**Kick-off: locking pliers**

Plumbers, welders and vehicle mechanics want one-handed locking pliers that stay clamped while the hand does something else. We plan to sell 200,000 a year.

**What users hold.** Flat sheet and bar, pipe, studs and rounded-off nuts. They also cut soft wire up to 2 mm now and then, and don't want to reach for a second tool.

**Targets**
- Locks on work of any thickness from thin sheet to 35 mm, measured at the jaw tips. The user sets the thickness without tools.
- A 200 N squeeze gives at least 2,000 N at the tips.
- The hand that locked it also releases it, with at most 50 N when the tips hold 2,000 N. The jaws then open by themselves.
- The lock holds the class standard's proof load of 11,120 N across the tips, at any setting.
- It turns a 19.1 mm round bar against 54 N m without slipping, as the same standard asks.
- A strong user may put 450 N on the handles and 133 N on the release. Neither may bend anything.
- At most 250 mm long when shut, to fit a tool roll, and at most 20 mm thick anywhere, to reach between pipes.
- At most 500 g, since it is carried all day and used overhead.

**Conditions.** Damp cellars, building sites and oily workshops. It will be dropped, left in wet vans and rarely oiled. A setting must not drift under load or vibration.

**Making it.** We are a hand-tool maker that forges and presses steel. We have no dip-coating line. Standard threads and catalogue small parts are welcome.

**Design reasoning**

**What the lock has to carry**

The proof load sizes the steel. I put the moving jaw's pivot 54.6 mm from the point where the tips are loaded, and let the locking mechanism push on the jaw along a line 31.37 mm from that pivot. The push is then 11,120 × 54.6 / 31.37 = 19.4 kN, and the pivot carries the vector sum of the two forces, about 24 kN. In use the forces are far smaller: 200 N from the hand, 2,000 N at the tips.

**Getting 2,000 N from one hand**

Plain pliers with a ratchet are the simplest answer. Within 250 mm the hand can act about 150 mm behind the pivot, which gives 200 × 150 / 55 = 545 N. That is a quarter of the target.

A toggle multiplies force steeply as it straightens, and it locks if it goes slightly past the straight line. The moving handle is one toggle bar, 41 mm between pivots. A separate link is the other, 73 mm long. When locked, their common pivot stands 1.0 mm past the line, and the link rests on a stop. The work's reaction holds the toggle on that stop.

**Setting the thickness**

The toggle's far end must move along the fixed handle. Notches are quick to set, but 24 mm of travel there opens the tips 39 mm, so a 3 mm notch shifts them by about 5 mm. Most work would fall between two notches. A screw sets any thickness. M10 × 1.5 has a lead angle of 3 degrees, so it doesn't turn back under load.

The link meets the screw at an angle, so the 19.4 kN splits into 17.8 kN along the screw and 7.6 kN across it. If the screw took the side force 25 mm beyond its thread, the bending moment would be 190 N m. On an 8.2 mm core that is some 3,500 MPa, and the screw would break. So the link ends in a round heel of 12.6 mm diameter. It pushes on the screw's flat end and leans on a flat floor inside the fixed handle. The screw then carries 17,800 / 58 = 307 MPa in compression.

**A fixed handle folded from one sheet**

This handle needs walls for the jaws, a guide for the heel and a threaded tail. A forging would need the heel's guide milled out of every piece. One sheet of 16MnCr5, 2.5 mm thick, gives all three. It is an open trough 6.6 mm wide inside at the jaws, a slotted tube behind, and a tail rolled to 12 mm diameter. The tail's seam is welded, and it is then tapped for 13 mm. The seam runs lengthwise, so the screw's thrust pulls along it, and only the thread's wedging pulls across it.

A pin across the heel is 8 mm long and runs behind the lips of a 5.6 mm slot, so the link can't drop out. Blanking and press tools pay at this volume. Lips and tail are closed while the sheet is soft, and the handle is then carburised and quenched.

**Jaws for flat, round and wire**

Both jaws are 42CrMo4, drop forged with 7 degrees of draft. Cut from plate, they would start at the full 11 mm of the gripping pads and lose 4.5 mm of that over the whole tang. The forgings are 8 to 8.5 mm thick there, and apart from the teeth, anvil and blade, only the faces that fit the handles are milled.

The tips have fine grooves at 1.4 mm pitch for flat work. Behind them, nine coarse teeth on an arc hold pipe and nuts. Close to the pivot, where the force is greatest, a 9 mm blade meets a flat anvil. The blade touches while the tips are still 0.25 mm apart, so that pivot play doesn't leave the wire uncut.

The fixed jaw's tang sits between the handle's walls on two tight rivets. Its back bears on the handle's floor.

**Letting go with the same hand**

A hand closed round the tool can squeeze but can't spread the handles. So a lever lies inside the moving handle. Its tail is pressed toward the fixed handle, about 95 mm from its pivot, and its crown pushes the link about 15 mm from it, a ratio of six. The same crown is the toggle's closing stop. A TPE sleeve, 7 mm thick over the 5 mm lever, gives the finger a soft pad. It is moulded on, as we can't dip.

An extension spring from the jaw to a tab in the fixed handle opens the tool. Its stainless wire, 1.4310, is about 14% softer in twist than carbon steel, and gives 0.87 N/mm where that would give 1. So I ask for 2.5 N of initial tension, not 2. Shut, the spring is stretched 20 mm and pulls 2.5 + 20 × 0.87 = 20 N. At full opening about 5 N is left.

**Moving handle, link and pivots**

The moving handle is C45 sheet, 1.8 mm thick, pressed to a trough. It is 6.6 mm wide inside at the jaw, 5.4 mm at the link and lever, and 8.4 mm at the sleeve. Link and lever are blanked from 5 mm C45, which leaves 0.2 mm a side.

The pivots are cold-headed 23MnB4 with hardened shanks. The two in the moving jaw are 6.85 mm thick. The more heavily loaded one sees 24,100 / (2 × 36.9) = 327 MPa in double shear. Steel parts made here are nickel plated against damp.

**Bought parts and assembly**

We buy the spring and the heel pin, a 3 × 8 spring pin to ISO 8752, both in stainless steel.

1. Seat the fixed jaw in its handle and set its two rivets.
2. Press the pin into the link, feed the heel into the open trough and slide it behind the lips.
3. Add the moving jaw, its pivot and the spring.
4. Rivet the sleeved lever into the moving handle.
5. Put that handle over jaw and link, and set the last two pivots.
6. Run in the screw.

**Check against the brief**

- *Locks from thin sheet to 35 mm:* range met, 0.25 to 39 mm at the tips, set by hand at the knob; the hold on thick flat work is to be tested. At 39 mm the jaws stand 37 degrees apart, so thick flat work is held on its edges and may creep outward. Each face then leans 18.5 degrees, which takes a friction of 0.33, and smooth steel gives about 0.15. If the grooves don't bite enough to make up for that, they must be cut coarser or the tips angled.
- *2,000 N from 200 N:* to be tested. I estimate 3,000 N, which depends on the tool's stiffness.
- *Release within 50 N:* to be tested. I estimate 35 N at 2,000 N on the tips, but 70 to 75 N after a hard lock on round bar.
- *Opens by itself:* met while the joints run freely, with about 5 N of spring pull left at full opening; dirty, dry joints are to be tested. With the jaws set just to meet, the tips open only 36 mm, because the link reaches its stop. Backing the screw out 8 mm gives 48 mm, but work over 39 mm can't be locked.
- *Proof load:* missed by my estimate, and the main risk. At the widest setting I expect a small permanent set where the slot's lips end, from about 7,000 N at the tips. The fixed handle needs 11,120 / 7,000 = 1.6 times the bending strength there, from a deeper section that has yet to be worked out and tested, and that adds mass. The jaw pivot's skin is near yield in bending, and the heel's line contact with the screw will flatten somewhat. Both stay open: I still have to work out how much thicker the pivot must be, and how much wider or harder the heel and the screw's end.
- *54 N m on round bar:* to be tested.
- *2 mm wire:* to be tested. It will take two or three squeezes, with the screw advanced between them.
- *450 N and 133 N by hand:* to be tested on the whole tool. Bending in the moving handle is about 200 MPa, and in the lever about 180 MPa.
- *Length:* met, 225 mm shut, and 247 mm with the screw backed out, against 250 mm.
- *Thickness:* met, 16.5 mm over the knob's knurl, where 20 mm is allowed.
- *Mass:* missed, at about 550 g. The 2.5 mm sheet is there for the proof load, and the 5 mm lever fills its trough. I see no cheap way to save 50 g, and the stronger handle will add some, so I ask the buyer: how far over 500 g may the pliers go?
- *Damp and drift:* the thread's angle holds the setting under load. Vibration, drops and plating life are to be tested. The sleeve needs a TPE grade that resists oil, which has yet to be chosen. Spring and pin are unplated, and in carbon steel they would rely on oil, which they will rarely get. That is why both are stainless.

I haven't yet put the stronger handle, jaw pivot and heel contact into the model that follows, and that holds up its release.

design.py (build123d, millimetres) builds the pieces and their assembly, and ends with product, the parts list, where each made piece names the folder of its shop programs. Its other words: bodies: what moves as one, the first standing still; joins: how the copies of a body hold; joints: a tree, each at 0 in the pose drawn; after: joints that move first; holds_by: the pair that keeps a setting, or hand, or load; flexible: thin and springy; stops: copies that meet at the end of a range; loops: pins that close a linkage; springs: their two ends; order: each copy with the way it comes from, and how far; show: about six seconds of the product at work; stands: false if it is held, hung or bolted down; set: formed after fitting; in_place: wound, tied or threaded where it sits; yearly: how many are made in a year; spec: the ratings, loads, sizes and flows of such a product.

FILE: design.py
"""Curved-jaw locking pliers, size 250, shut and locked."""
from functools import cache
from itertools import pairwise
from math import atan2, cos, degrees, dist, pi, radians, sin

from build123d import *

# Flat pieces lie in XY with their thickness along Z. An outline is a list of corners (x, y, radius).

# Linkage, from the end of the fixed handle's tail; Y is the screw's axis
JAW_PIVOT, HANDLE_PIVOT, LINK_PIVOT, LEVER_PIVOT = (-10, 147), (-45, 149), (-27.8, 111.5), (-28, 84)
TANG_RIVETS = [(0, 162.5), (0, 131.5)]
SPRING_EYE = (-32, 145)
HEEL_SEAT = (0, 44.3)  # centre of the link's round heel; the locked toggle stands 1 past dead centre
OPEN_ANGLE, TRIP_ANGLE, SETTING_ANGLE, LEVER_LIFT = 75, 9, 37.5, 19.5
SCREW_OUT, SCREW_IN = 24, 5  # out for thick work, in to bite on thin work
TAIL_HEIGHT = 17.5  # over the floor

# Both handles
FIXED_SHEET, MOVING_SHEET, INSIDE_W, TROUGH_OPEN = 2.5, 1.8, 6.6, -45
WAIST_W, FLARE_W = 5.4, 8.4  # inside the moving handle: pinched to guide link and lever, flared for the sleeve
FIXED_W, MOVING_W, PINCHED_W = INSIDE_W + 2 * FIXED_SHEET, INSIDE_W + 2 * MOVING_SHEET, WAIST_W + 2 * MOVING_SHEET

# Rivets: shank, hole, head diameter, head height. The moving jaw's two pivots bear the most
JAW_RIVET, RIVET, SMALL_RIVET = (6.85, 7, 8.2, 2.2), (6.35, 6.5, 8.2, 2.2), (2.85, 3, 4.8, 1.4)

# Fixed handle, one sheet: a trough that swells to a slotted tube and necks down to the threaded tail
TUBE_X, TAIL_D, TAIL_L, THREAD_END = 8.8, 12, 8, 13
TUBE_W, CORNER_R = 15.8, 5.3  # they leave a flat floor as wide as the link's heel
TAPER_Y, SWELL_Y = 46, 120  # between them the walls run straight, so that their pulled edges aren't bent as well
LIP_Y, LIP_END, LIP_UNFOLD = 57, 80, 8.6  # the lips unfold into the walls at a blended step, with no notch in the pulled edge
SLOT_Y, SLOT_W = 16, 5.6  # between the lips
FIXED_SIDE = [(-10.1, 68.5, 2), (-9.4, 65, 14), (-9.4, 0, 0), (14, 0, 0), (14, 174.3, 0), (-3, 171.3, 50), (-27, 160.5, 17), (-20.7, 135, 100), (-15.5, 108, 200)]
FIXED_BACK = [(9.7, SWELL_Y, 0), (12.3, 166, 60), (9.3, 184, 0)]
SWELL_BACK = [(TUBE_X, LIP_END), (TUBE_X, 93), (9, 106), FIXED_BACK[0][:2]]
# y, back, front, width, corner radius; the tail's seam lies along its front, welded and dressed flush
NECK = [(9.5, 6.1, -6.1, 12.2, 6), (12, 6.7, -7, 13.2, 5.9), (15, 8.1, -8.5, 15.1, 5.5), (18, TUBE_X, -TUBE_X, TUBE_W, CORNER_R)]
TAB_ROOT, TAB_L, TAB_W, TAB_ANGLE, TAB_SEAT = (TUBE_X, 86), 9, 2.5, 35, 5.6  # lanced tab for the spring

# Moving handle, about its pivot
MOVING_BACK = [(-23, 8, 0), (-8.4, -8.1, 8), (8, -55, 170), (8, -122, 170), (0.7, -154, 0)]
MOVING_SIDE = [(-10, -15, 0), (-10, -155, 0), (7.5, -147, 8), (11, -140.5, 15), (16.7, -119, 150), (24.4, -60, 250), (24.4, -33.5, 30),
               (4.3, 7.2, 6.8), (-9.6, 7.2, 6.8), (-4.7, -8.2, 3)]
MOVING_INSIDE = [(20, INSIDE_W), (-14, INSIDE_W), (-27, WAIST_W), (-85, WAIST_W), (-115, FLARE_W), (-160, FLARE_W)]  # y, width

# Screw and tail: ISO metric thread M10 x 1.5
THREAD_D, PITCH = 10, 1.5
KNOB_D, KNOB_H, KNOB_EDGE, KNOB_Y = 15.8, 7.5, 0.8, -8
KNURL_TEETH, KNURL_ROWS, KNURL_H = 34, 7, 0.4
SCREW_L, POINT_D = 46, 8  # its flat end meets the link's heel
RUN_OUT = 1.5 * PITCH

# Jaws, about the jaw pivot; Y runs through the tips
JAW_LEAN, JAW_L = 12, 61.5
PAD_T, FIXED_JAW_T, MOVING_JAW_T, TANG_T, CHEEK_T = 11, 8.5, 8, 6.5, 6.2
DRAFT, FORGED_R, PAD_BLEND = 7, 1, 0.8
PAD = [(0.5, 27.2, 2), (12.3, 28.8, 8), (11.8, 48, 30), (5, JAW_L, 4), (-2.5, JAW_L, 2), (-2.5, 53, 2), (4.5, 40, 18)]
TANG = [(-1.5, 18, 3), (9.3, -2.4, 7), (-8, -13, 2), (2, -24.5, 6), (9.9, -24.5, 4), (20.4, 14.7, 20), (21, 22.6, 1.5)]  # its nose stops the open jaw
BEAD_R, BEAD_END, BEAD_SPAN = 3.2, 2.5, (0.13, 0.91)  # the tang's round back, and the share of the handle's floor on which it bears
FIXED_JAW = [*TANG, (27, 23.8, 1.7), (26.2, 33, 30), (19, 51.5, 32), (3.5, 60.8, 1.7), (5, 31, 2), (-1.5, 28, 2)]
SHOULDER = [(-4, 19.2, 0), (12, 22.7, 50), (30, 22, 0)]
LOBES = [(-46, 5, 6.8), (-13, -3.8, 20), (3.5, -6.7, 5.8), (7.2, 1.4, 5.8), (-5.5, 14.5, 3)]
MOVING_JAW = [*LOBES, (1.5, 19, 2), (1.5, 28, 2), (-5, 31, 2), (-3.5, 61.5, 1.7), (-13.3, 53.8, 30), (-22, 42, 40), (-26.5, 28.5, 25)]
CHEEK_STEP = [(-36, 22.5, 0), (-30, 20.7, 9), (-23.5, 11.8, 8), (-14.5, 12.6, 10), (-6.5, 19.5, 9), (4, 21, 0)]
EYE_D, EYE_SINK = 3.5, 5
BITE_AT, BITE_R, TOOTH_H, TOOTH_ANGLE, GULLETS, ROOT_R = (-19, 40.3), 25, 1.5, 6.1, 10, 0.5
FINE_Y, FINE_PITCH, FINE_H, FINE_GULLETS = 54.6, 1.4, 0.6, 3
BLADE_FROM, BLADE_TO, BLADE_WEB, RELIEF_W, BEVEL_W = 15, 27.2, 3, 7, 1.8  # wire cutter, bevelled 45 degrees from each face
TIP_GAP = 0.25  # the blade meets its anvil first, by what the pivot's play gives away under load

# Toggle link, about its pivot; X runs along it
LINK_W = 2 * (TUBE_X - FIXED_SHEET)  # its round heel bears on the tube's floor and on the screw's end
LINK_T, LINK_TAPER = 5, 1
LINK_L = dist(LINK_PIVOT, HEEL_SEAT)
# the nose lands on the moving handle's floor and stops it when open, with the heel pin still behind the lips
LINK_NOSE, NOSE_FACES, NOSE_REACH = [(-2.5, -LINK_W / 2, 6), (-19.4, LINK_W / 2, 2.6)], 189.5, 13.15
PIN_AT, PIN_D, PIN_L, PIN_WALL = (LINK_L - 1, -2.8), 3, 8, 0.6  # ISO 8752 spring pin that keeps the heel behind the lips
PIN_GRIP = 0.08  # the pin is sold 0.3 to 0.5 over size, and is drawn nearly squeezed to its hole

# Release lever and sleeve, about the lever's pivot
LEVER_T, SLEEVE_T, SLEEVE_R = LINK_T, 7, 2
LEVER_NOSE = [(-0.6, 9.2, 2.5), (-6, 7.8, 2.5), (-3.5, 0, 20)]  # it meets the handle's floor when the lever is lifted
LEVER_BACK = [(-0.5, -22, 60), (-2.5, -39, 10), (-7.2, -45.5, 2.5), (-3, -51, 5), (-3.5, -57, 30)]  # its knuckle lies on the floor
LEVER_TAIL = [(-13, -94, 4), (-16.9, -98, 2.2), (-13.4, -101.4, 2.5), (-7.5, -96.8, 4), (1, -69.6, 60), (4, -45, 100)]
LEVER = [*LEVER_NOSE, *LEVER_BACK, *LEVER_TAIL, (12.75, -18.6, 1.5), (10.45, -11.85, 60)]  # the crown before the hump stops the toggle, and trips it
SLEEVE = [(5.7, -52.3, 2.6), (-4.4, -56, 2.6), (-6.8, -66, 30), (-14, -93.3, 3), (-18.4, -98, 3.2), (-13.5, -102.9, 3.7), (-6.6, -97.5, 5), (2.2, -70, 100)]

# Extension spring, bought with both its hooks
WIRE_D, COIL_D, COIL_PITCH, LEG_BEND = 0.8, 5.5, 1.3, 1.7
COILS, TAB_HOOK_L, TAB_HOOK_BEYOND = 39.8, 7.5, 1.2
JAW_HOOK_W = 8.2  # a square hook, which bears in the eye close to its leg
SPRING_TAB = (TAB_ROOT[0] - TAB_SEAT * sin(radians(TAB_ANGLE)), TAB_ROOT[1] - TAB_SEAT * cos(radians(TAB_ANGLE)))
SPRING_L = round(dist(SPRING_EYE, SPRING_TAB) + TAB_HOOK_BEYOND - EYE_D / 2 + WIRE_D, 2)
SPRING_FREE_L = round(SPRING_L - COILS * (COIL_PITCH - WIRE_D), 1)  # close wound

JAW_AT = Pos(JAW_PIVOT) * Rot(Z=JAW_LEAN)
LINK_AT = Pos(LINK_PIVOT) * Rot(Z=degrees(atan2(HEEL_SEAT[1] - LINK_PIVOT[1], HEEL_SEAT[0] - LINK_PIVOT[0])))
SPRING_AT = Plane(SPRING_TAB, x_dir=(0, 0, 1), z_dir=Vector(SPRING_EYE) - Vector(SPRING_TAB)).offset(-TAB_HOOK_BEYOND).location
UPRIGHT = Pos(Z=TAIL_HEIGHT) * Rot(X=90)


def within(place, *points):
    """Points of the linkage in the coordinates of the piece at that place."""
    return [tuple((place.inverse() * Pos(point)).position)[:2] for point in points]


def at(point):
    """A point of the linkage in the coordinates of the product."""
    return list((UPRIGHT * Pos(point)).position)


def rounded(corners, close=False):
    with BuildLine() as line:
        FilletPolyline([c[:-1] for c in corners], radius=[c[-1] for c in (corners if close else corners[1:-1])], close=close)
    return line.wire()


def outline(corners):
    with BuildSketch() as shape:
        make_face(rounded(corners, close=True).edges())
    return shape.sketch


def trough(back, front, width, radius, inset):
    """Across a handle, from its back to its front, with four round corners."""
    with BuildSketch() as shape:
        with Locations(((back + front) / 2, 0)):
            if 2 * radius < width:
                RectangleRounded(back - front - 2 * inset, width - 2 * inset, radius - inset)
            else:
                SlotOverall(back - front - 2 * inset, width - 2 * inset)
    return shape.sketch


def eased(first, last):
    """(y, size) at even steps between two, the size blending smoothly from the one to the other."""
    return [(first[0] + (last[0] - first[0]) * i / 6, first[1] + (last[1] - first[1]) * sin(i * pi / 12) ** 2) for i in range(7)]


def fixed_rows():
    """The sections of tail, neck, tube, lips and swell."""
    def tapered(y, back=TUBE_X, front=-TUBE_X):
        return y, back, front, TUBE_W - (TUBE_W - FIXED_W) * (y - TAPER_Y) / (SWELL_Y - TAPER_Y), CORNER_R

    tail = (TAIL_D / 2, -TAIL_D / 2, TAIL_D, TAIL_D / 2)
    tube = [NECK[-1], tapered(TAPER_Y), tapered(LIP_Y)]
    lips = [tapered(y, front=front) for y, front in eased((LIP_Y, -TUBE_X), (LIP_END, -TUBE_X - LIP_UNFOLD))]
    swell = [tapered(y, back, TROUGH_OPEN) for back, y in SWELL_BACK]
    return [*pairwise([(0, *tail), (TAIL_L, *tail), NECK[0]]), NECK, *pairwise(tube), lips, swell]


def fixed_form(inset, closed=True):
    """The fixed handle as a solid: its outside at inset 0, its inside at inset FIXED_SHEET."""
    with BuildPart() as form:
        for rows in fixed_rows():
            loft([Plane.XZ.offset(-y) * trough(back, front if closed else TROUGH_OPEN, width, radius, inset) for y, back, front, width, radius in rows])
        sweep(Plane.XZ.offset(-SWELL_Y) * trough(FIXED_BACK[0][0], TROUGH_OPEN, FIXED_W, CORNER_R, inset), rounded(FIXED_BACK))
    return form.part


def tab_wedge(inset):
    """The room that the lanced tab leaves behind it at inset 0; with the tab at inset FIXED_SHEET."""
    with BuildPart() as wedge:
        with BuildSketch(Pos(TAB_ROOT) * Rot(Z=-TAB_ANGLE)):
            Polygon((-inset, 0), (-inset, -TAB_L), (TAB_L, -TAB_L), align=None)
        extrude(amount=TAB_W / 2, both=True)
    return wedge.part


def make_fixed_handle():
    with BuildPart() as handle:
        add(fixed_form(0))
        add(fixed_form(FIXED_SHEET) - tab_wedge(FIXED_SHEET), mode=Mode.SUBTRACT)
        add(tab_wedge(0), mode=Mode.SUBTRACT)
        extrude(outline(FIXED_SIDE), TUBE_W, both=True, mode=Mode.INTERSECT)
        with BuildSketch(Plane.YZ), Locations(((SLOT_Y + LIP_END) / 2, 0)):
            SlotOverall(LIP_END - SLOT_Y, SLOT_W)
        extrude(amount=-2 * TUBE_X, mode=Mode.SUBTRACT)
        with BuildSketch(Plane.XZ):  # thread
            Circle(THREAD_D / 2)
        extrude(amount=-NECK[-1][0], mode=Mode.SUBTRACT)
        with Locations(JAW_PIVOT):
            Hole(JAW_RIVET[1] / 2)
        with Locations(TANG_RIVETS):
            Hole(RIVET[1] / 2)
    return handle.part


def moving_trough(inside, inset):
    """A trough of one width along the moving handle's back."""
    back, width = rounded(MOVING_BACK), inside + 2 * MOVING_SHEET
    start = Plane(back @ 0, x_dir=(back % 0).cross(Vector(0, 0, 1)), z_dir=back % 0)
    with BuildPart() as form:
        sweep(start * trough(0, TROUGH_OPEN, width, width / 2, inset), back)
    return form.part


def moving_form(inset):
    """The moving handle as a solid: its outside at inset 0, its inside at inset MOVING_SHEET."""
    with BuildPart() as form:
        for top, bottom in pairwise(MOVING_INSIDE):
            if top[1] == bottom[1]:
                below = split(moving_trough(top[1], inset), Plane.XZ.offset(-top[0]), mode=Mode.PRIVATE)
                add(split(below, Plane.XZ.offset(-bottom[0]), Keep.BOTTOM, mode=Mode.PRIVATE))
            else:
                loft([section(moving_trough(inside, inset), Plane.XZ.offset(-y)) for y, inside in eased(top, bottom)])
    return form.part


def make_moving_handle():
    with BuildPart() as handle:
        add(moving_form(0))
        add(moving_form(MOVING_SHEET), mode=Mode.SUBTRACT)
        extrude(outline(MOVING_SIDE), FLARE_W, both=True, mode=Mode.INTERSECT)
        Hole(JAW_RIVET[1] / 2)
        with Locations(within(Pos(HANDLE_PIVOT), LINK_PIVOT)):
            Hole(RIVET[1] / 2)
        with Locations(within(Pos(HANDLE_PIVOT), LEVER_PIVOT)):
            Hole(SMALL_RIVET[1] / 2)
    return handle.part


def forged(corners, thickness):
    """A drafted slab with round edges, from the parting plane up."""
    with BuildPart() as slab:
        extrude(outline(corners), thickness / 2)
        draft(slab.faces().filter_by(Plane.XY, reverse=True), Plane.XY, DRAFT)
        fillet(slab.edges().group_by(Axis.Z)[-1], FORGED_R)
    return slab.part


def jaw_half(corners, thickness, side):
    """The body of a jaw with its raised pad, from the parting plane up."""
    with BuildPart() as half:
        add(forged(corners, thickness))
        add(forged([(side * x, y, r) for x, y, r in PAD], PAD_T))
        fillet(half.edges(Select.NEW), PAD_BLEND)
    return half.part


@cache
def fixed_jaw_forging():
    back = rounded(FIXED_BACK).trim(*BEAD_SPAN)
    start = Plane(back @ 0, x_dir=(0, 0, 1), z_dir=back % 0) * Pos(Y=-FIXED_SHEET - BEAD_R)
    with BuildPart() as bead:
        with BuildSketch(start):
            Circle(BEAD_R)
        sweep(path=back)
        fillet(bead.faces().sort_by(Axis.Y)[0].edges(), BEAD_END)
    with BuildPart() as forging:
        add(jaw_half(FIXED_JAW, FIXED_JAW_T, 1))
        mirror(about=Plane.XY)
        add(JAW_AT.inverse() * bead.part)
    return forging.part


@cache
def moving_jaw_forging():
    slope = degrees(atan2(MOVING_JAW_T / 2 - BEVEL_W, RELIEF_W - BEVEL_W))
    with BuildPart() as relief:  # thins the jaw behind the blade
        with BuildSketch(Pos(-RELIEF_W, BLADE_FROM, MOVING_JAW_T / 2) * Rot(Y=slope)):
            Rectangle(2 * RELIEF_W, BLADE_TO - BLADE_FROM, align=Align.MIN)
        extrude(amount=PAD_T / 2, taper=-2 * DRAFT)
        split(bisect_by=Plane.XY.offset(BLADE_WEB / 2))
    with BuildPart() as forging:
        add(jaw_half(MOVING_JAW, MOVING_JAW_T, -1))
        add(relief.part, mode=Mode.SUBTRACT)
        mirror(about=Plane.XY)
    return forging.part


def mouth(side):
    """The free space before the jaw on that side: the cutter's flat, coarse teeth on an arc, fine teeth and the flat tip."""
    zigzag = [Vector(BITE_AT) + Vector(BITE_R - TOOTH_H * (i % 2), 0).rotate(Axis.Z, (i + 1 - GULLETS) * TOOTH_ANGLE / 2) for i in range(2 * GULLETS - 1)]
    cutter = [(-2 * BEVEL_W, BLADE_FROM, 0), (0, BLADE_FROM, 0), (0, BLADE_TO - 0.4, 0), (BEVEL_W + 0.2, BLADE_TO - 0.1, 0)]
    coarse = [(p.X, p.Y, 0 if i % 2 else ROOT_R) for i, p in enumerate(zigzag)]
    tip = TIP_GAP / 2
    fine = [(tip if k else tip + FINE_H, FINE_Y + i * FINE_PITCH + k * FINE_H, 0) for i in range(FINE_GULLETS) for k in (-1, 0, 1)]
    corners = [*cutter, *coarse, (tip, FINE_Y - FINE_PITCH, 0), *fine, (tip, JAW_L + 1, 0), (-2 * BEVEL_W, JAW_L + 1, 0)]
    return outline([(side * x, y, r) for x, y, r in corners])


def cheeks(step, thickness):
    """What is taken off both faces of a jaw below that step, so that it fits its trough."""
    with BuildPart() as cut:
        with BuildSketch(Plane.XY.offset(thickness / 2)):
            add(outline([*step, (JAW_L, step[-1][1], 0), (JAW_L, -JAW_L, 0), (-JAW_L, -JAW_L, 0), (-JAW_L, step[0][1], 0)]))
        extrude(amount=PAD_T / 2)
        mirror(about=Plane.XY)
    return cut.part


def make_fixed_jaw():
    with BuildPart() as jaw:
        add(fixed_jaw_forging())
        add(cheeks(SHOULDER, TANG_T), mode=Mode.SUBTRACT)
        extrude(mouth(1), PAD_T, both=True, mode=Mode.SUBTRACT)
        with Locations(within(JAW_AT, *TANG_RIVETS)):
            Hole(RIVET[1] / 2)
    return jaw.part


def make_moving_jaw():
    with BuildPart() as jaw:
        add(moving_jaw_forging())
        add(cheeks(CHEEK_STEP, CHEEK_T), mode=Mode.SUBTRACT)
        extrude(mouth(-1), PAD_T, both=True, mode=Mode.SUBTRACT)
        with BuildSketch(Plane.XZ.offset(-BLADE_FROM)):  # bevels of the blade
            Polygon((0, 0), (0, PAD_T / 2), (-PAD_T / 2, PAD_T / 2), align=None)
            mirror(about=Plane.XZ)
        extrude(amount=BLADE_FROM - BLADE_TO, mode=Mode.SUBTRACT)
        with Locations(within(JAW_AT, JAW_PIVOT, HANDLE_PIVOT)):
            Hole(JAW_RIVET[1] / 2)
        with Locations(within(JAW_AT, SPRING_EYE)), Locations(Pos(Z=CHEEK_T / 2), Rot(X=180) * Pos(Z=CHEEK_T / 2)):
            CounterSinkHole(EYE_D / 2, EYE_SINK / 2, counter_sink_angle=90)
    return jaw.part


def link_blank():
    with BuildSketch() as blank:
        add(outline([(LINK_L, LINK_W / 2, 0), (LINK_L, LINK_TAPER - LINK_W / 2, 0), *LINK_NOSE]))
        with Locations((LINK_L, 0)):
            Circle(LINK_W / 2)
        fillet(blank.vertices().sort_by_distance((LINK_L - LINK_W / 2, -LINK_W / 2))[0], LINK_T)
    return blank.sketch


def nose_edges():
    """What is shaved off both edges of the nose, so that it lies round in the handle's floor."""
    with BuildPart() as edges:
        with BuildSketch(Plane.XZ.rotated((0, 0, NOSE_FACES))):
            with Locations((NOSE_REACH - LINK_T / 2, 0)):
                Rectangle(LINK_T, 2 * LINK_T, align=(Align.MIN, Align.CENTER))
                Circle(LINK_T / 2, mode=Mode.SUBTRACT)
        extrude(amount=LINK_W, both=True)
    return edges.part


def make_toggle_link():
    with BuildPart() as link:
        extrude(link_blank(), LINK_T / 2, both=True)
        add(nose_edges(), mode=Mode.SUBTRACT)
        Hole(RIVET[1] / 2)
        with Locations(PIN_AT):
            Hole(PIN_D / 2)
    return link.part


def make_heel_pin():
    with BuildPart() as pin:
        Cylinder((PIN_D + PIN_GRIP) / 2, PIN_L)
        Hole(PIN_D / 2 - PIN_WALL)
        Box(PIN_D, PIN_WALL / 2, PIN_L, align=(Align.MIN, Align.CENTER, Align.CENTER), mode=Mode.SUBTRACT)
    return pin.part


def make_release_lever():
    with BuildPart() as lever:
        extrude(outline(LEVER), LEVER_T / 2, both=True)
        Hole(SMALL_RIVET[1] / 2)
    return lever.part


def sleeve_form():
    with BuildPart() as form:
        extrude(outline(SLEEVE), SLEEVE_T / 2, both=True)
        fillet(form.edges().filter_by(Plane.XY), SLEEVE_R)
    return form.part


def make_sleeve():
    with BuildPart() as sleeve:
        add(sleeve_form())
        add(make_release_lever(), mode=Mode.SUBTRACT)
    return sleeve.part


def screw_section(thread_d=THREAD_D):
    """Half the screw's section, from the face of the knob toward the point."""
    knob = [(0, -KNOB_H, 0), (KNOB_D / 2, -KNOB_H, KNOB_EDGE), (KNOB_D / 2, 0, KNOB_EDGE), (THREAD_D / 2, 0, 0.5), (THREAD_D / 2, RUN_OUT, 0), (0, RUN_OUT, 0)]
    with BuildSketch() as half:
        add(outline(knob))
        Polygon((0, 0), (thread_d / 2, 0), (thread_d / 2, SCREW_L - PITCH), (POINT_D / 2, SCREW_L), (0, SCREW_L), align=None)
    return half.sketch


def make_adjusting_screw():
    pitch = pi * KNOB_D / KNURL_TEETH
    rows = [Pos(Z=(row - KNURL_ROWS // 2) * pitch / 2 - KNOB_H / 2) * Rot(Z=row * 180 / KNURL_TEETH) for row in range(KNURL_ROWS)]
    with BuildPart() as diamond:
        with BuildSketch(Plane.YZ.offset(-0.05)):
            RegularPolygon(0.48 * pitch, 4)
        extrude(amount=KNURL_H, taper=45)
    with BuildPart() as screw:
        revolve(Plane.XZ * screw_section(), Axis.Z)
        with Locations(rows), PolarLocations(KNOB_D / 2, KNURL_TEETH):
            add(diamond.part)
    return screw.part


def rivet_section(size, grip, tight=False):
    """Half the section of a rivet, from its middle to one head. A tight rivet has swollen to fill its holes."""
    shank, hole, head_d, head_h = size
    r = (hole if tight else shank) / 2
    with BuildSketch() as half:
        with BuildLine():
            Polyline((0, grip / 2 + head_h), (0, 0), (r, 0), (r, grip / 2), (head_d / 2, grip / 2))
            TangentArc((0, grip / 2 + head_h), (head_d / 2, grip / 2), tangent=(1, 0))
        make_face()
    return half.sketch

def make_rivet(size=JAW_RIVET, grip=MOVING_W, tight=False):
    with BuildPart() as rivet:
        revolve(Plane.XZ * rivet_section(size, grip, tight), Axis.Z)
        mirror(about=Plane.XY)
    return rivet.part


def make_jaw_rivet():
    return make_rivet(JAW_RIVET, FIXED_W)


def make_link_rivet():
    return make_rivet(RIVET, PINCHED_W)


def make_tang_rivet():
    return make_rivet(RIVET, FIXED_W, tight=True)

def make_small_rivet():
    return make_rivet(SMALL_RIVET, PINCHED_W)


def make_spring():
    """As fitted: tab hook, coil, leg and jaw hook along Z."""
    r, hook, low, high = (COIL_D - WIRE_D) / 2, JAW_HOOK_W / 2, WIRE_D / 2, SPRING_L - WIRE_D / 2
    coil = Rot(Z=180 * (-COILS % 1)) * Helix(COIL_PITCH, COILS * COIL_PITCH, r, center=(0, 0, TAB_HOOK_L))
    first, last = coil @ 0 - (coil % 0) * (LEG_BEND + 0.1), coil @ 1 + (coil % 1) * (LEG_BEND + 0.1)
    with BuildPart() as spring:
        with BuildLine() as path:
            add(rounded([(-r, 0, low + 1.5 * r, 0), (-r, 0, low, r - 0.2), (r, 0, low, r - 0.2), (*first, LEG_BEND), (*coil @ 0, 0)]))
            add(coil)
            add(rounded([(*coil @ 1, 0), (*last, LEG_BEND), (hook, 0, high, LEG_BEND), (-hook, 0, high, LEG_BEND), (-hook, 0, high - hook, 0)]))
        with BuildSketch(Plane(path.wire() @ 0, z_dir=path.wire() % 0)):
            Circle(WIRE_D / 2)
        sweep()
    return spring.part


if __name__ == "__main__":
    tang_rivet = make_tang_rivet()
    assembly = Compound(children=[
        UPRIGHT * make_fixed_handle(),  # Fixed handle-1
        UPRIGHT * JAW_AT * make_fixed_jaw(),  # Fixed jaw-1
        UPRIGHT * JAW_AT * make_moving_jaw(),  # Moving jaw-1
        UPRIGHT * Pos(HANDLE_PIVOT) * make_moving_handle(),  # Moving handle-1
        UPRIGHT * LINK_AT * make_toggle_link(),  # Toggle link-1
        UPRIGHT * LINK_AT * Pos(PIN_AT) * make_heel_pin(),  # Heel pin-1
        UPRIGHT * Pos(LEVER_PIVOT) * make_release_lever(),  # Release lever-1
        UPRIGHT * Pos(LEVER_PIVOT) * make_sleeve(),  # Sleeve-1
        UPRIGHT * Pos(Y=KNOB_Y) * Rot(X=-90) * make_adjusting_screw(),  # Adjusting screw-1
        UPRIGHT * SPRING_AT * make_spring(),  # Spring-1
        *[UPRIGHT * Pos(point) * tang_rivet for point in TANG_RIVETS],  # Tang rivet
        UPRIGHT * Pos(JAW_PIVOT) * make_jaw_rivet(),  # Jaw rivet-1
        UPRIGHT * Pos(HANDLE_PIVOT) * make_rivet(),  # Rivet-1
        UPRIGHT * Pos(LINK_PIVOT) * make_link_rivet(),  # Link rivet-1
        UPRIGHT * Pos(LEVER_PIVOT) * make_small_rivet(),  # Small rivet-1
    ])

FRONT, LEFT, RIGHT, BELOW = [0, -1, 0], [-1, 0, 0], [1, 0, 0], [0, 0, -1]
TIPS = at((JAW_AT * Pos(Y=FINE_Y)).position)
SPREAD = Vector(cos(radians(JAW_LEAN)), 0, sin(radians(JAW_LEAN)))
WIDEST, TIGHTEST = -360 * SCREW_OUT / PITCH, 360 * SCREW_IN / PITCH

product = {
    "name": "Curved-jaw locking pliers",
    "yearly": 200000,
    "pieces": {
        "Fixed handle": {"folder": "fixed_handle", "material": "case-hardening steel 16MnCr5", "finish": "nickel", "set": True,  # lips and tail are closed after pressing
                         "threads": [{"male": False, "d": THREAD_D, "pitch": PITCH, "from": [0, 0, 0], "to": [0, THREAD_END, 0]}]},
        "Fixed jaw": {"folder": "fixed_jaw", "material": "alloy steel 42CrMo4", "finish": "nickel"},
        "Moving jaw": {"folder": "moving_jaw", "material": "alloy steel 42CrMo4", "finish": "nickel"},
        "Moving handle": {"folder": "moving_handle", "material": "steel C45", "finish": "nickel"},
        "Toggle link": {"folder": "toggle_link", "material": "steel C45", "finish": "nickel"},
        "Heel pin": {"bought": "ISO 8752 spring pin 3 x 8", "material": "stainless steel", "finish": "stainless steel"},
        "Release lever": {"folder": "release_lever", "material": "steel C45", "finish": "nickel"},
        "Sleeve": {"folder": "sleeve", "material": "TPE", "finish": "#d2ae2a plastic"},
        "Adjusting screw": {"folder": "adjusting_screw", "material": "bolt steel 23MnB4", "finish": "nickel",
                            "threads": [{"male": True, "d": THREAD_D, "pitch": PITCH, "from": [0, 0, RUN_OUT], "to": [0, 0, SCREW_L]}]},
        "Spring": {"bought": f"extension spring for locking pliers, {WIRE_D} x {COIL_D}, free length {SPRING_FREE_L}, 0.87 N/mm, initial tension 2.5 N, one long hook",
                   "material": "stainless steel 1.4310", "finish": "stainless steel", "flexible": True},
        **{name: {"folder": name.lower().replace(" ", "_"), "material": "bolt steel 23MnB4", "finish": "nickel", "set": True}
           for name in ("Tang rivet", "Jaw rivet", "Rivet", "Link rivet", "Small rivet")},
    },
    "bodies": {
        "frame": ["Fixed handle-1", "Fixed jaw-1", "Tang rivet-1", "Tang rivet-2", "Jaw rivet-1"],
        "screw": ["Adjusting screw-1"],
        "link": ["Toggle link-1", "Heel pin-1"],
        "handle": ["Moving handle-1", "Rivet-1", "Link rivet-1", "Small rivet-1"],
        "jaw": ["Moving jaw-1"],
        "lever": ["Release lever-1", "Sleeve-1"],
    },
    "joins": [
        *[[name, "Fixed handle-1", "stake"] for name in ("Tang rivet-1", "Tang rivet-2", "Jaw rivet-1")],
        *[[name, "Moving handle-1", "stake"] for name in ("Rivet-1", "Link rivet-1", "Small rivet-1")],
        ["Heel pin-1", "Toggle link-1", "press"],
        ["Sleeve-1", "Release lever-1", "overmould"],
    ],
    "joints": [
        # the heel lands in the neck at the outer end, and the screw alone can then be turned right out
        {"name": "adjust", "type": "screw", "on": "frame", "moves": "screw", "at": at((0, 0)), "axis": [0, 0, 1], "pitch": PITCH,
         "range": [WIDEST, TIGHTEST], "after": {"squeeze": SETTING_ANGLE}},
        # the round heel rocks about this point while the spring keeps it on the screw; lifted off, it slides behind the lips
        {"name": "heel", "type": "ball", "on": "screw", "moves": "link", "at": at(HEEL_SEAT), "axis": [0, 0, 1]},
        # the hand holds it only while it is open: shut on the work, it holds itself past dead centre
        {"name": "squeeze", "type": "hinge", "on": "link", "moves": "handle", "at": at(LINK_PIVOT), "axis": [0, 1, 0], "range": [0, OPEN_ANGLE], "holds_by": "hand"},
        {"name": "jaw", "type": "hinge", "on": "frame", "moves": "jaw", "at": at(JAW_PIVOT), "axis": FRONT},
        # the lever doesn't wait for the toggle: its hump pushes the toggle open that far
        {"name": "release", "type": "hinge", "on": "handle", "moves": "lever", "at": at(LEVER_PIVOT), "axis": FRONT,
         "range": [0, LEVER_LIFT], "after": {"squeeze": TRIP_ANGLE}, "holds_by": "hand"},
    ],
    # one rivet joins handle and jaw, listed once for each wall that it bears in
    "loops": [{"between": ["handle", "jaw"], "at": at((*HANDLE_PIVOT, z)), "axis": FRONT} for z in (-CHEEK_T / 2, CHEEK_T / 2)],
    "stops": [
        {"joint": "squeeze", "at": 0, "between": ["Release lever-1", "Toggle link-1"]},
        {"joint": "squeeze", "at": OPEN_ANGLE, "between": ["Toggle link-1", "Moving handle-1"]},
        *[{"joint": "release", "at": angle, "between": ["Release lever-1", "Moving handle-1"]} for angle in (0, LEVER_LIFT)],
    ],
    "springs": [{"copy": "Spring-1", "from": ["frame", at(SPRING_TAB)], "to": ["jaw", at(SPRING_EYE)]}],
    "order": [
        {"put": ["Fixed handle-1"]},
        {"put": ["Fixed jaw-1"], "from": LEFT, "travel": 45},  # until the back of the tang bears on the floor
        {"put": ["Tang rivet-1", "Tang rivet-2"], "from": FRONT, "travel": 20},
        {"group": "link", "steps": [{"put": ["Toggle link-1"]}, {"put": ["Heel pin-1"], "from": FRONT, "travel": 10}]},
        {"put": ["@link"], "path": [[-1.2, 0, 22], [-4, 0, 8], [-30, 0, 0]]},  # once riveted, the heel can't rise so far again
        {"put": ["Moving jaw-1"], "from": LEFT, "travel": 30},
        {"put": ["Jaw rivet-1"], "from": FRONT, "travel": 20},
        {"put": ["Spring-1"], "in_place": "threaded"},  # its long hook through the jaw's eye, its short one drawn over the tab
        {"group": "lever", "steps": [{"put": ["Release lever-1"]}, {"put": ["Sleeve-1"], "in_place": "poured"}]},  # injection moulded on
        {"group": "handle", "steps": [{"put": ["Moving handle-1"]}, {"put": ["@lever"], "from": RIGHT, "travel": 30},
                                      {"put": ["Small rivet-1"], "from": FRONT, "travel": 20}]},
        {"put": ["@handle"], "from": LEFT, "travel": 40},
        {"put": ["Rivet-1", "Link rivet-1"], "from": FRONT, "travel": 20},
        {"put": ["Adjusting screw-1"], "from": BELOW, "travel": 50},
    ],
    "show": [{"move": {"release": release, "squeeze": squeeze, "adjust": adjust}, "seconds": seconds} for release, squeeze, adjust, seconds in (
        (LEVER_LIFT, TRIP_ANGLE, 0, 0.7), (0, OPEN_ANGLE, 0, 1), (0, 30, 0, 0.5), (0, 30, WIDEST, 1.6), (0, 0, WIDEST, 0.8),
        (LEVER_LIFT, TRIP_ANGLE, WIDEST, 0.6), (0, 30, 0, 1.4), (0, 0, 0, 0.6))],
    "stands": False,
    "spec": {
        "size": [64, 16, 224], "grams": 500,
        "work": [{"drive": "squeeze", "by": "hand", "out": "jaw", "travel": 35}, {"drive": "adjust", "by": "finger", "out": "jaw", "travel": 35}],
        # a hand's full force to lock and to release, and the proof load of this class at the tips
        "loads": [{"joint": "squeeze", "newtons": 450}, {"joint": "release", "newtons": 133},
                  {"on": "Moving jaw-1", "newtons": 11120, "way": -SPREAD, "at": TIPS}, {"on": "Fixed jaw-1", "newtons": 11120, "way": SPREAD, "at": TIPS}],
    },
}
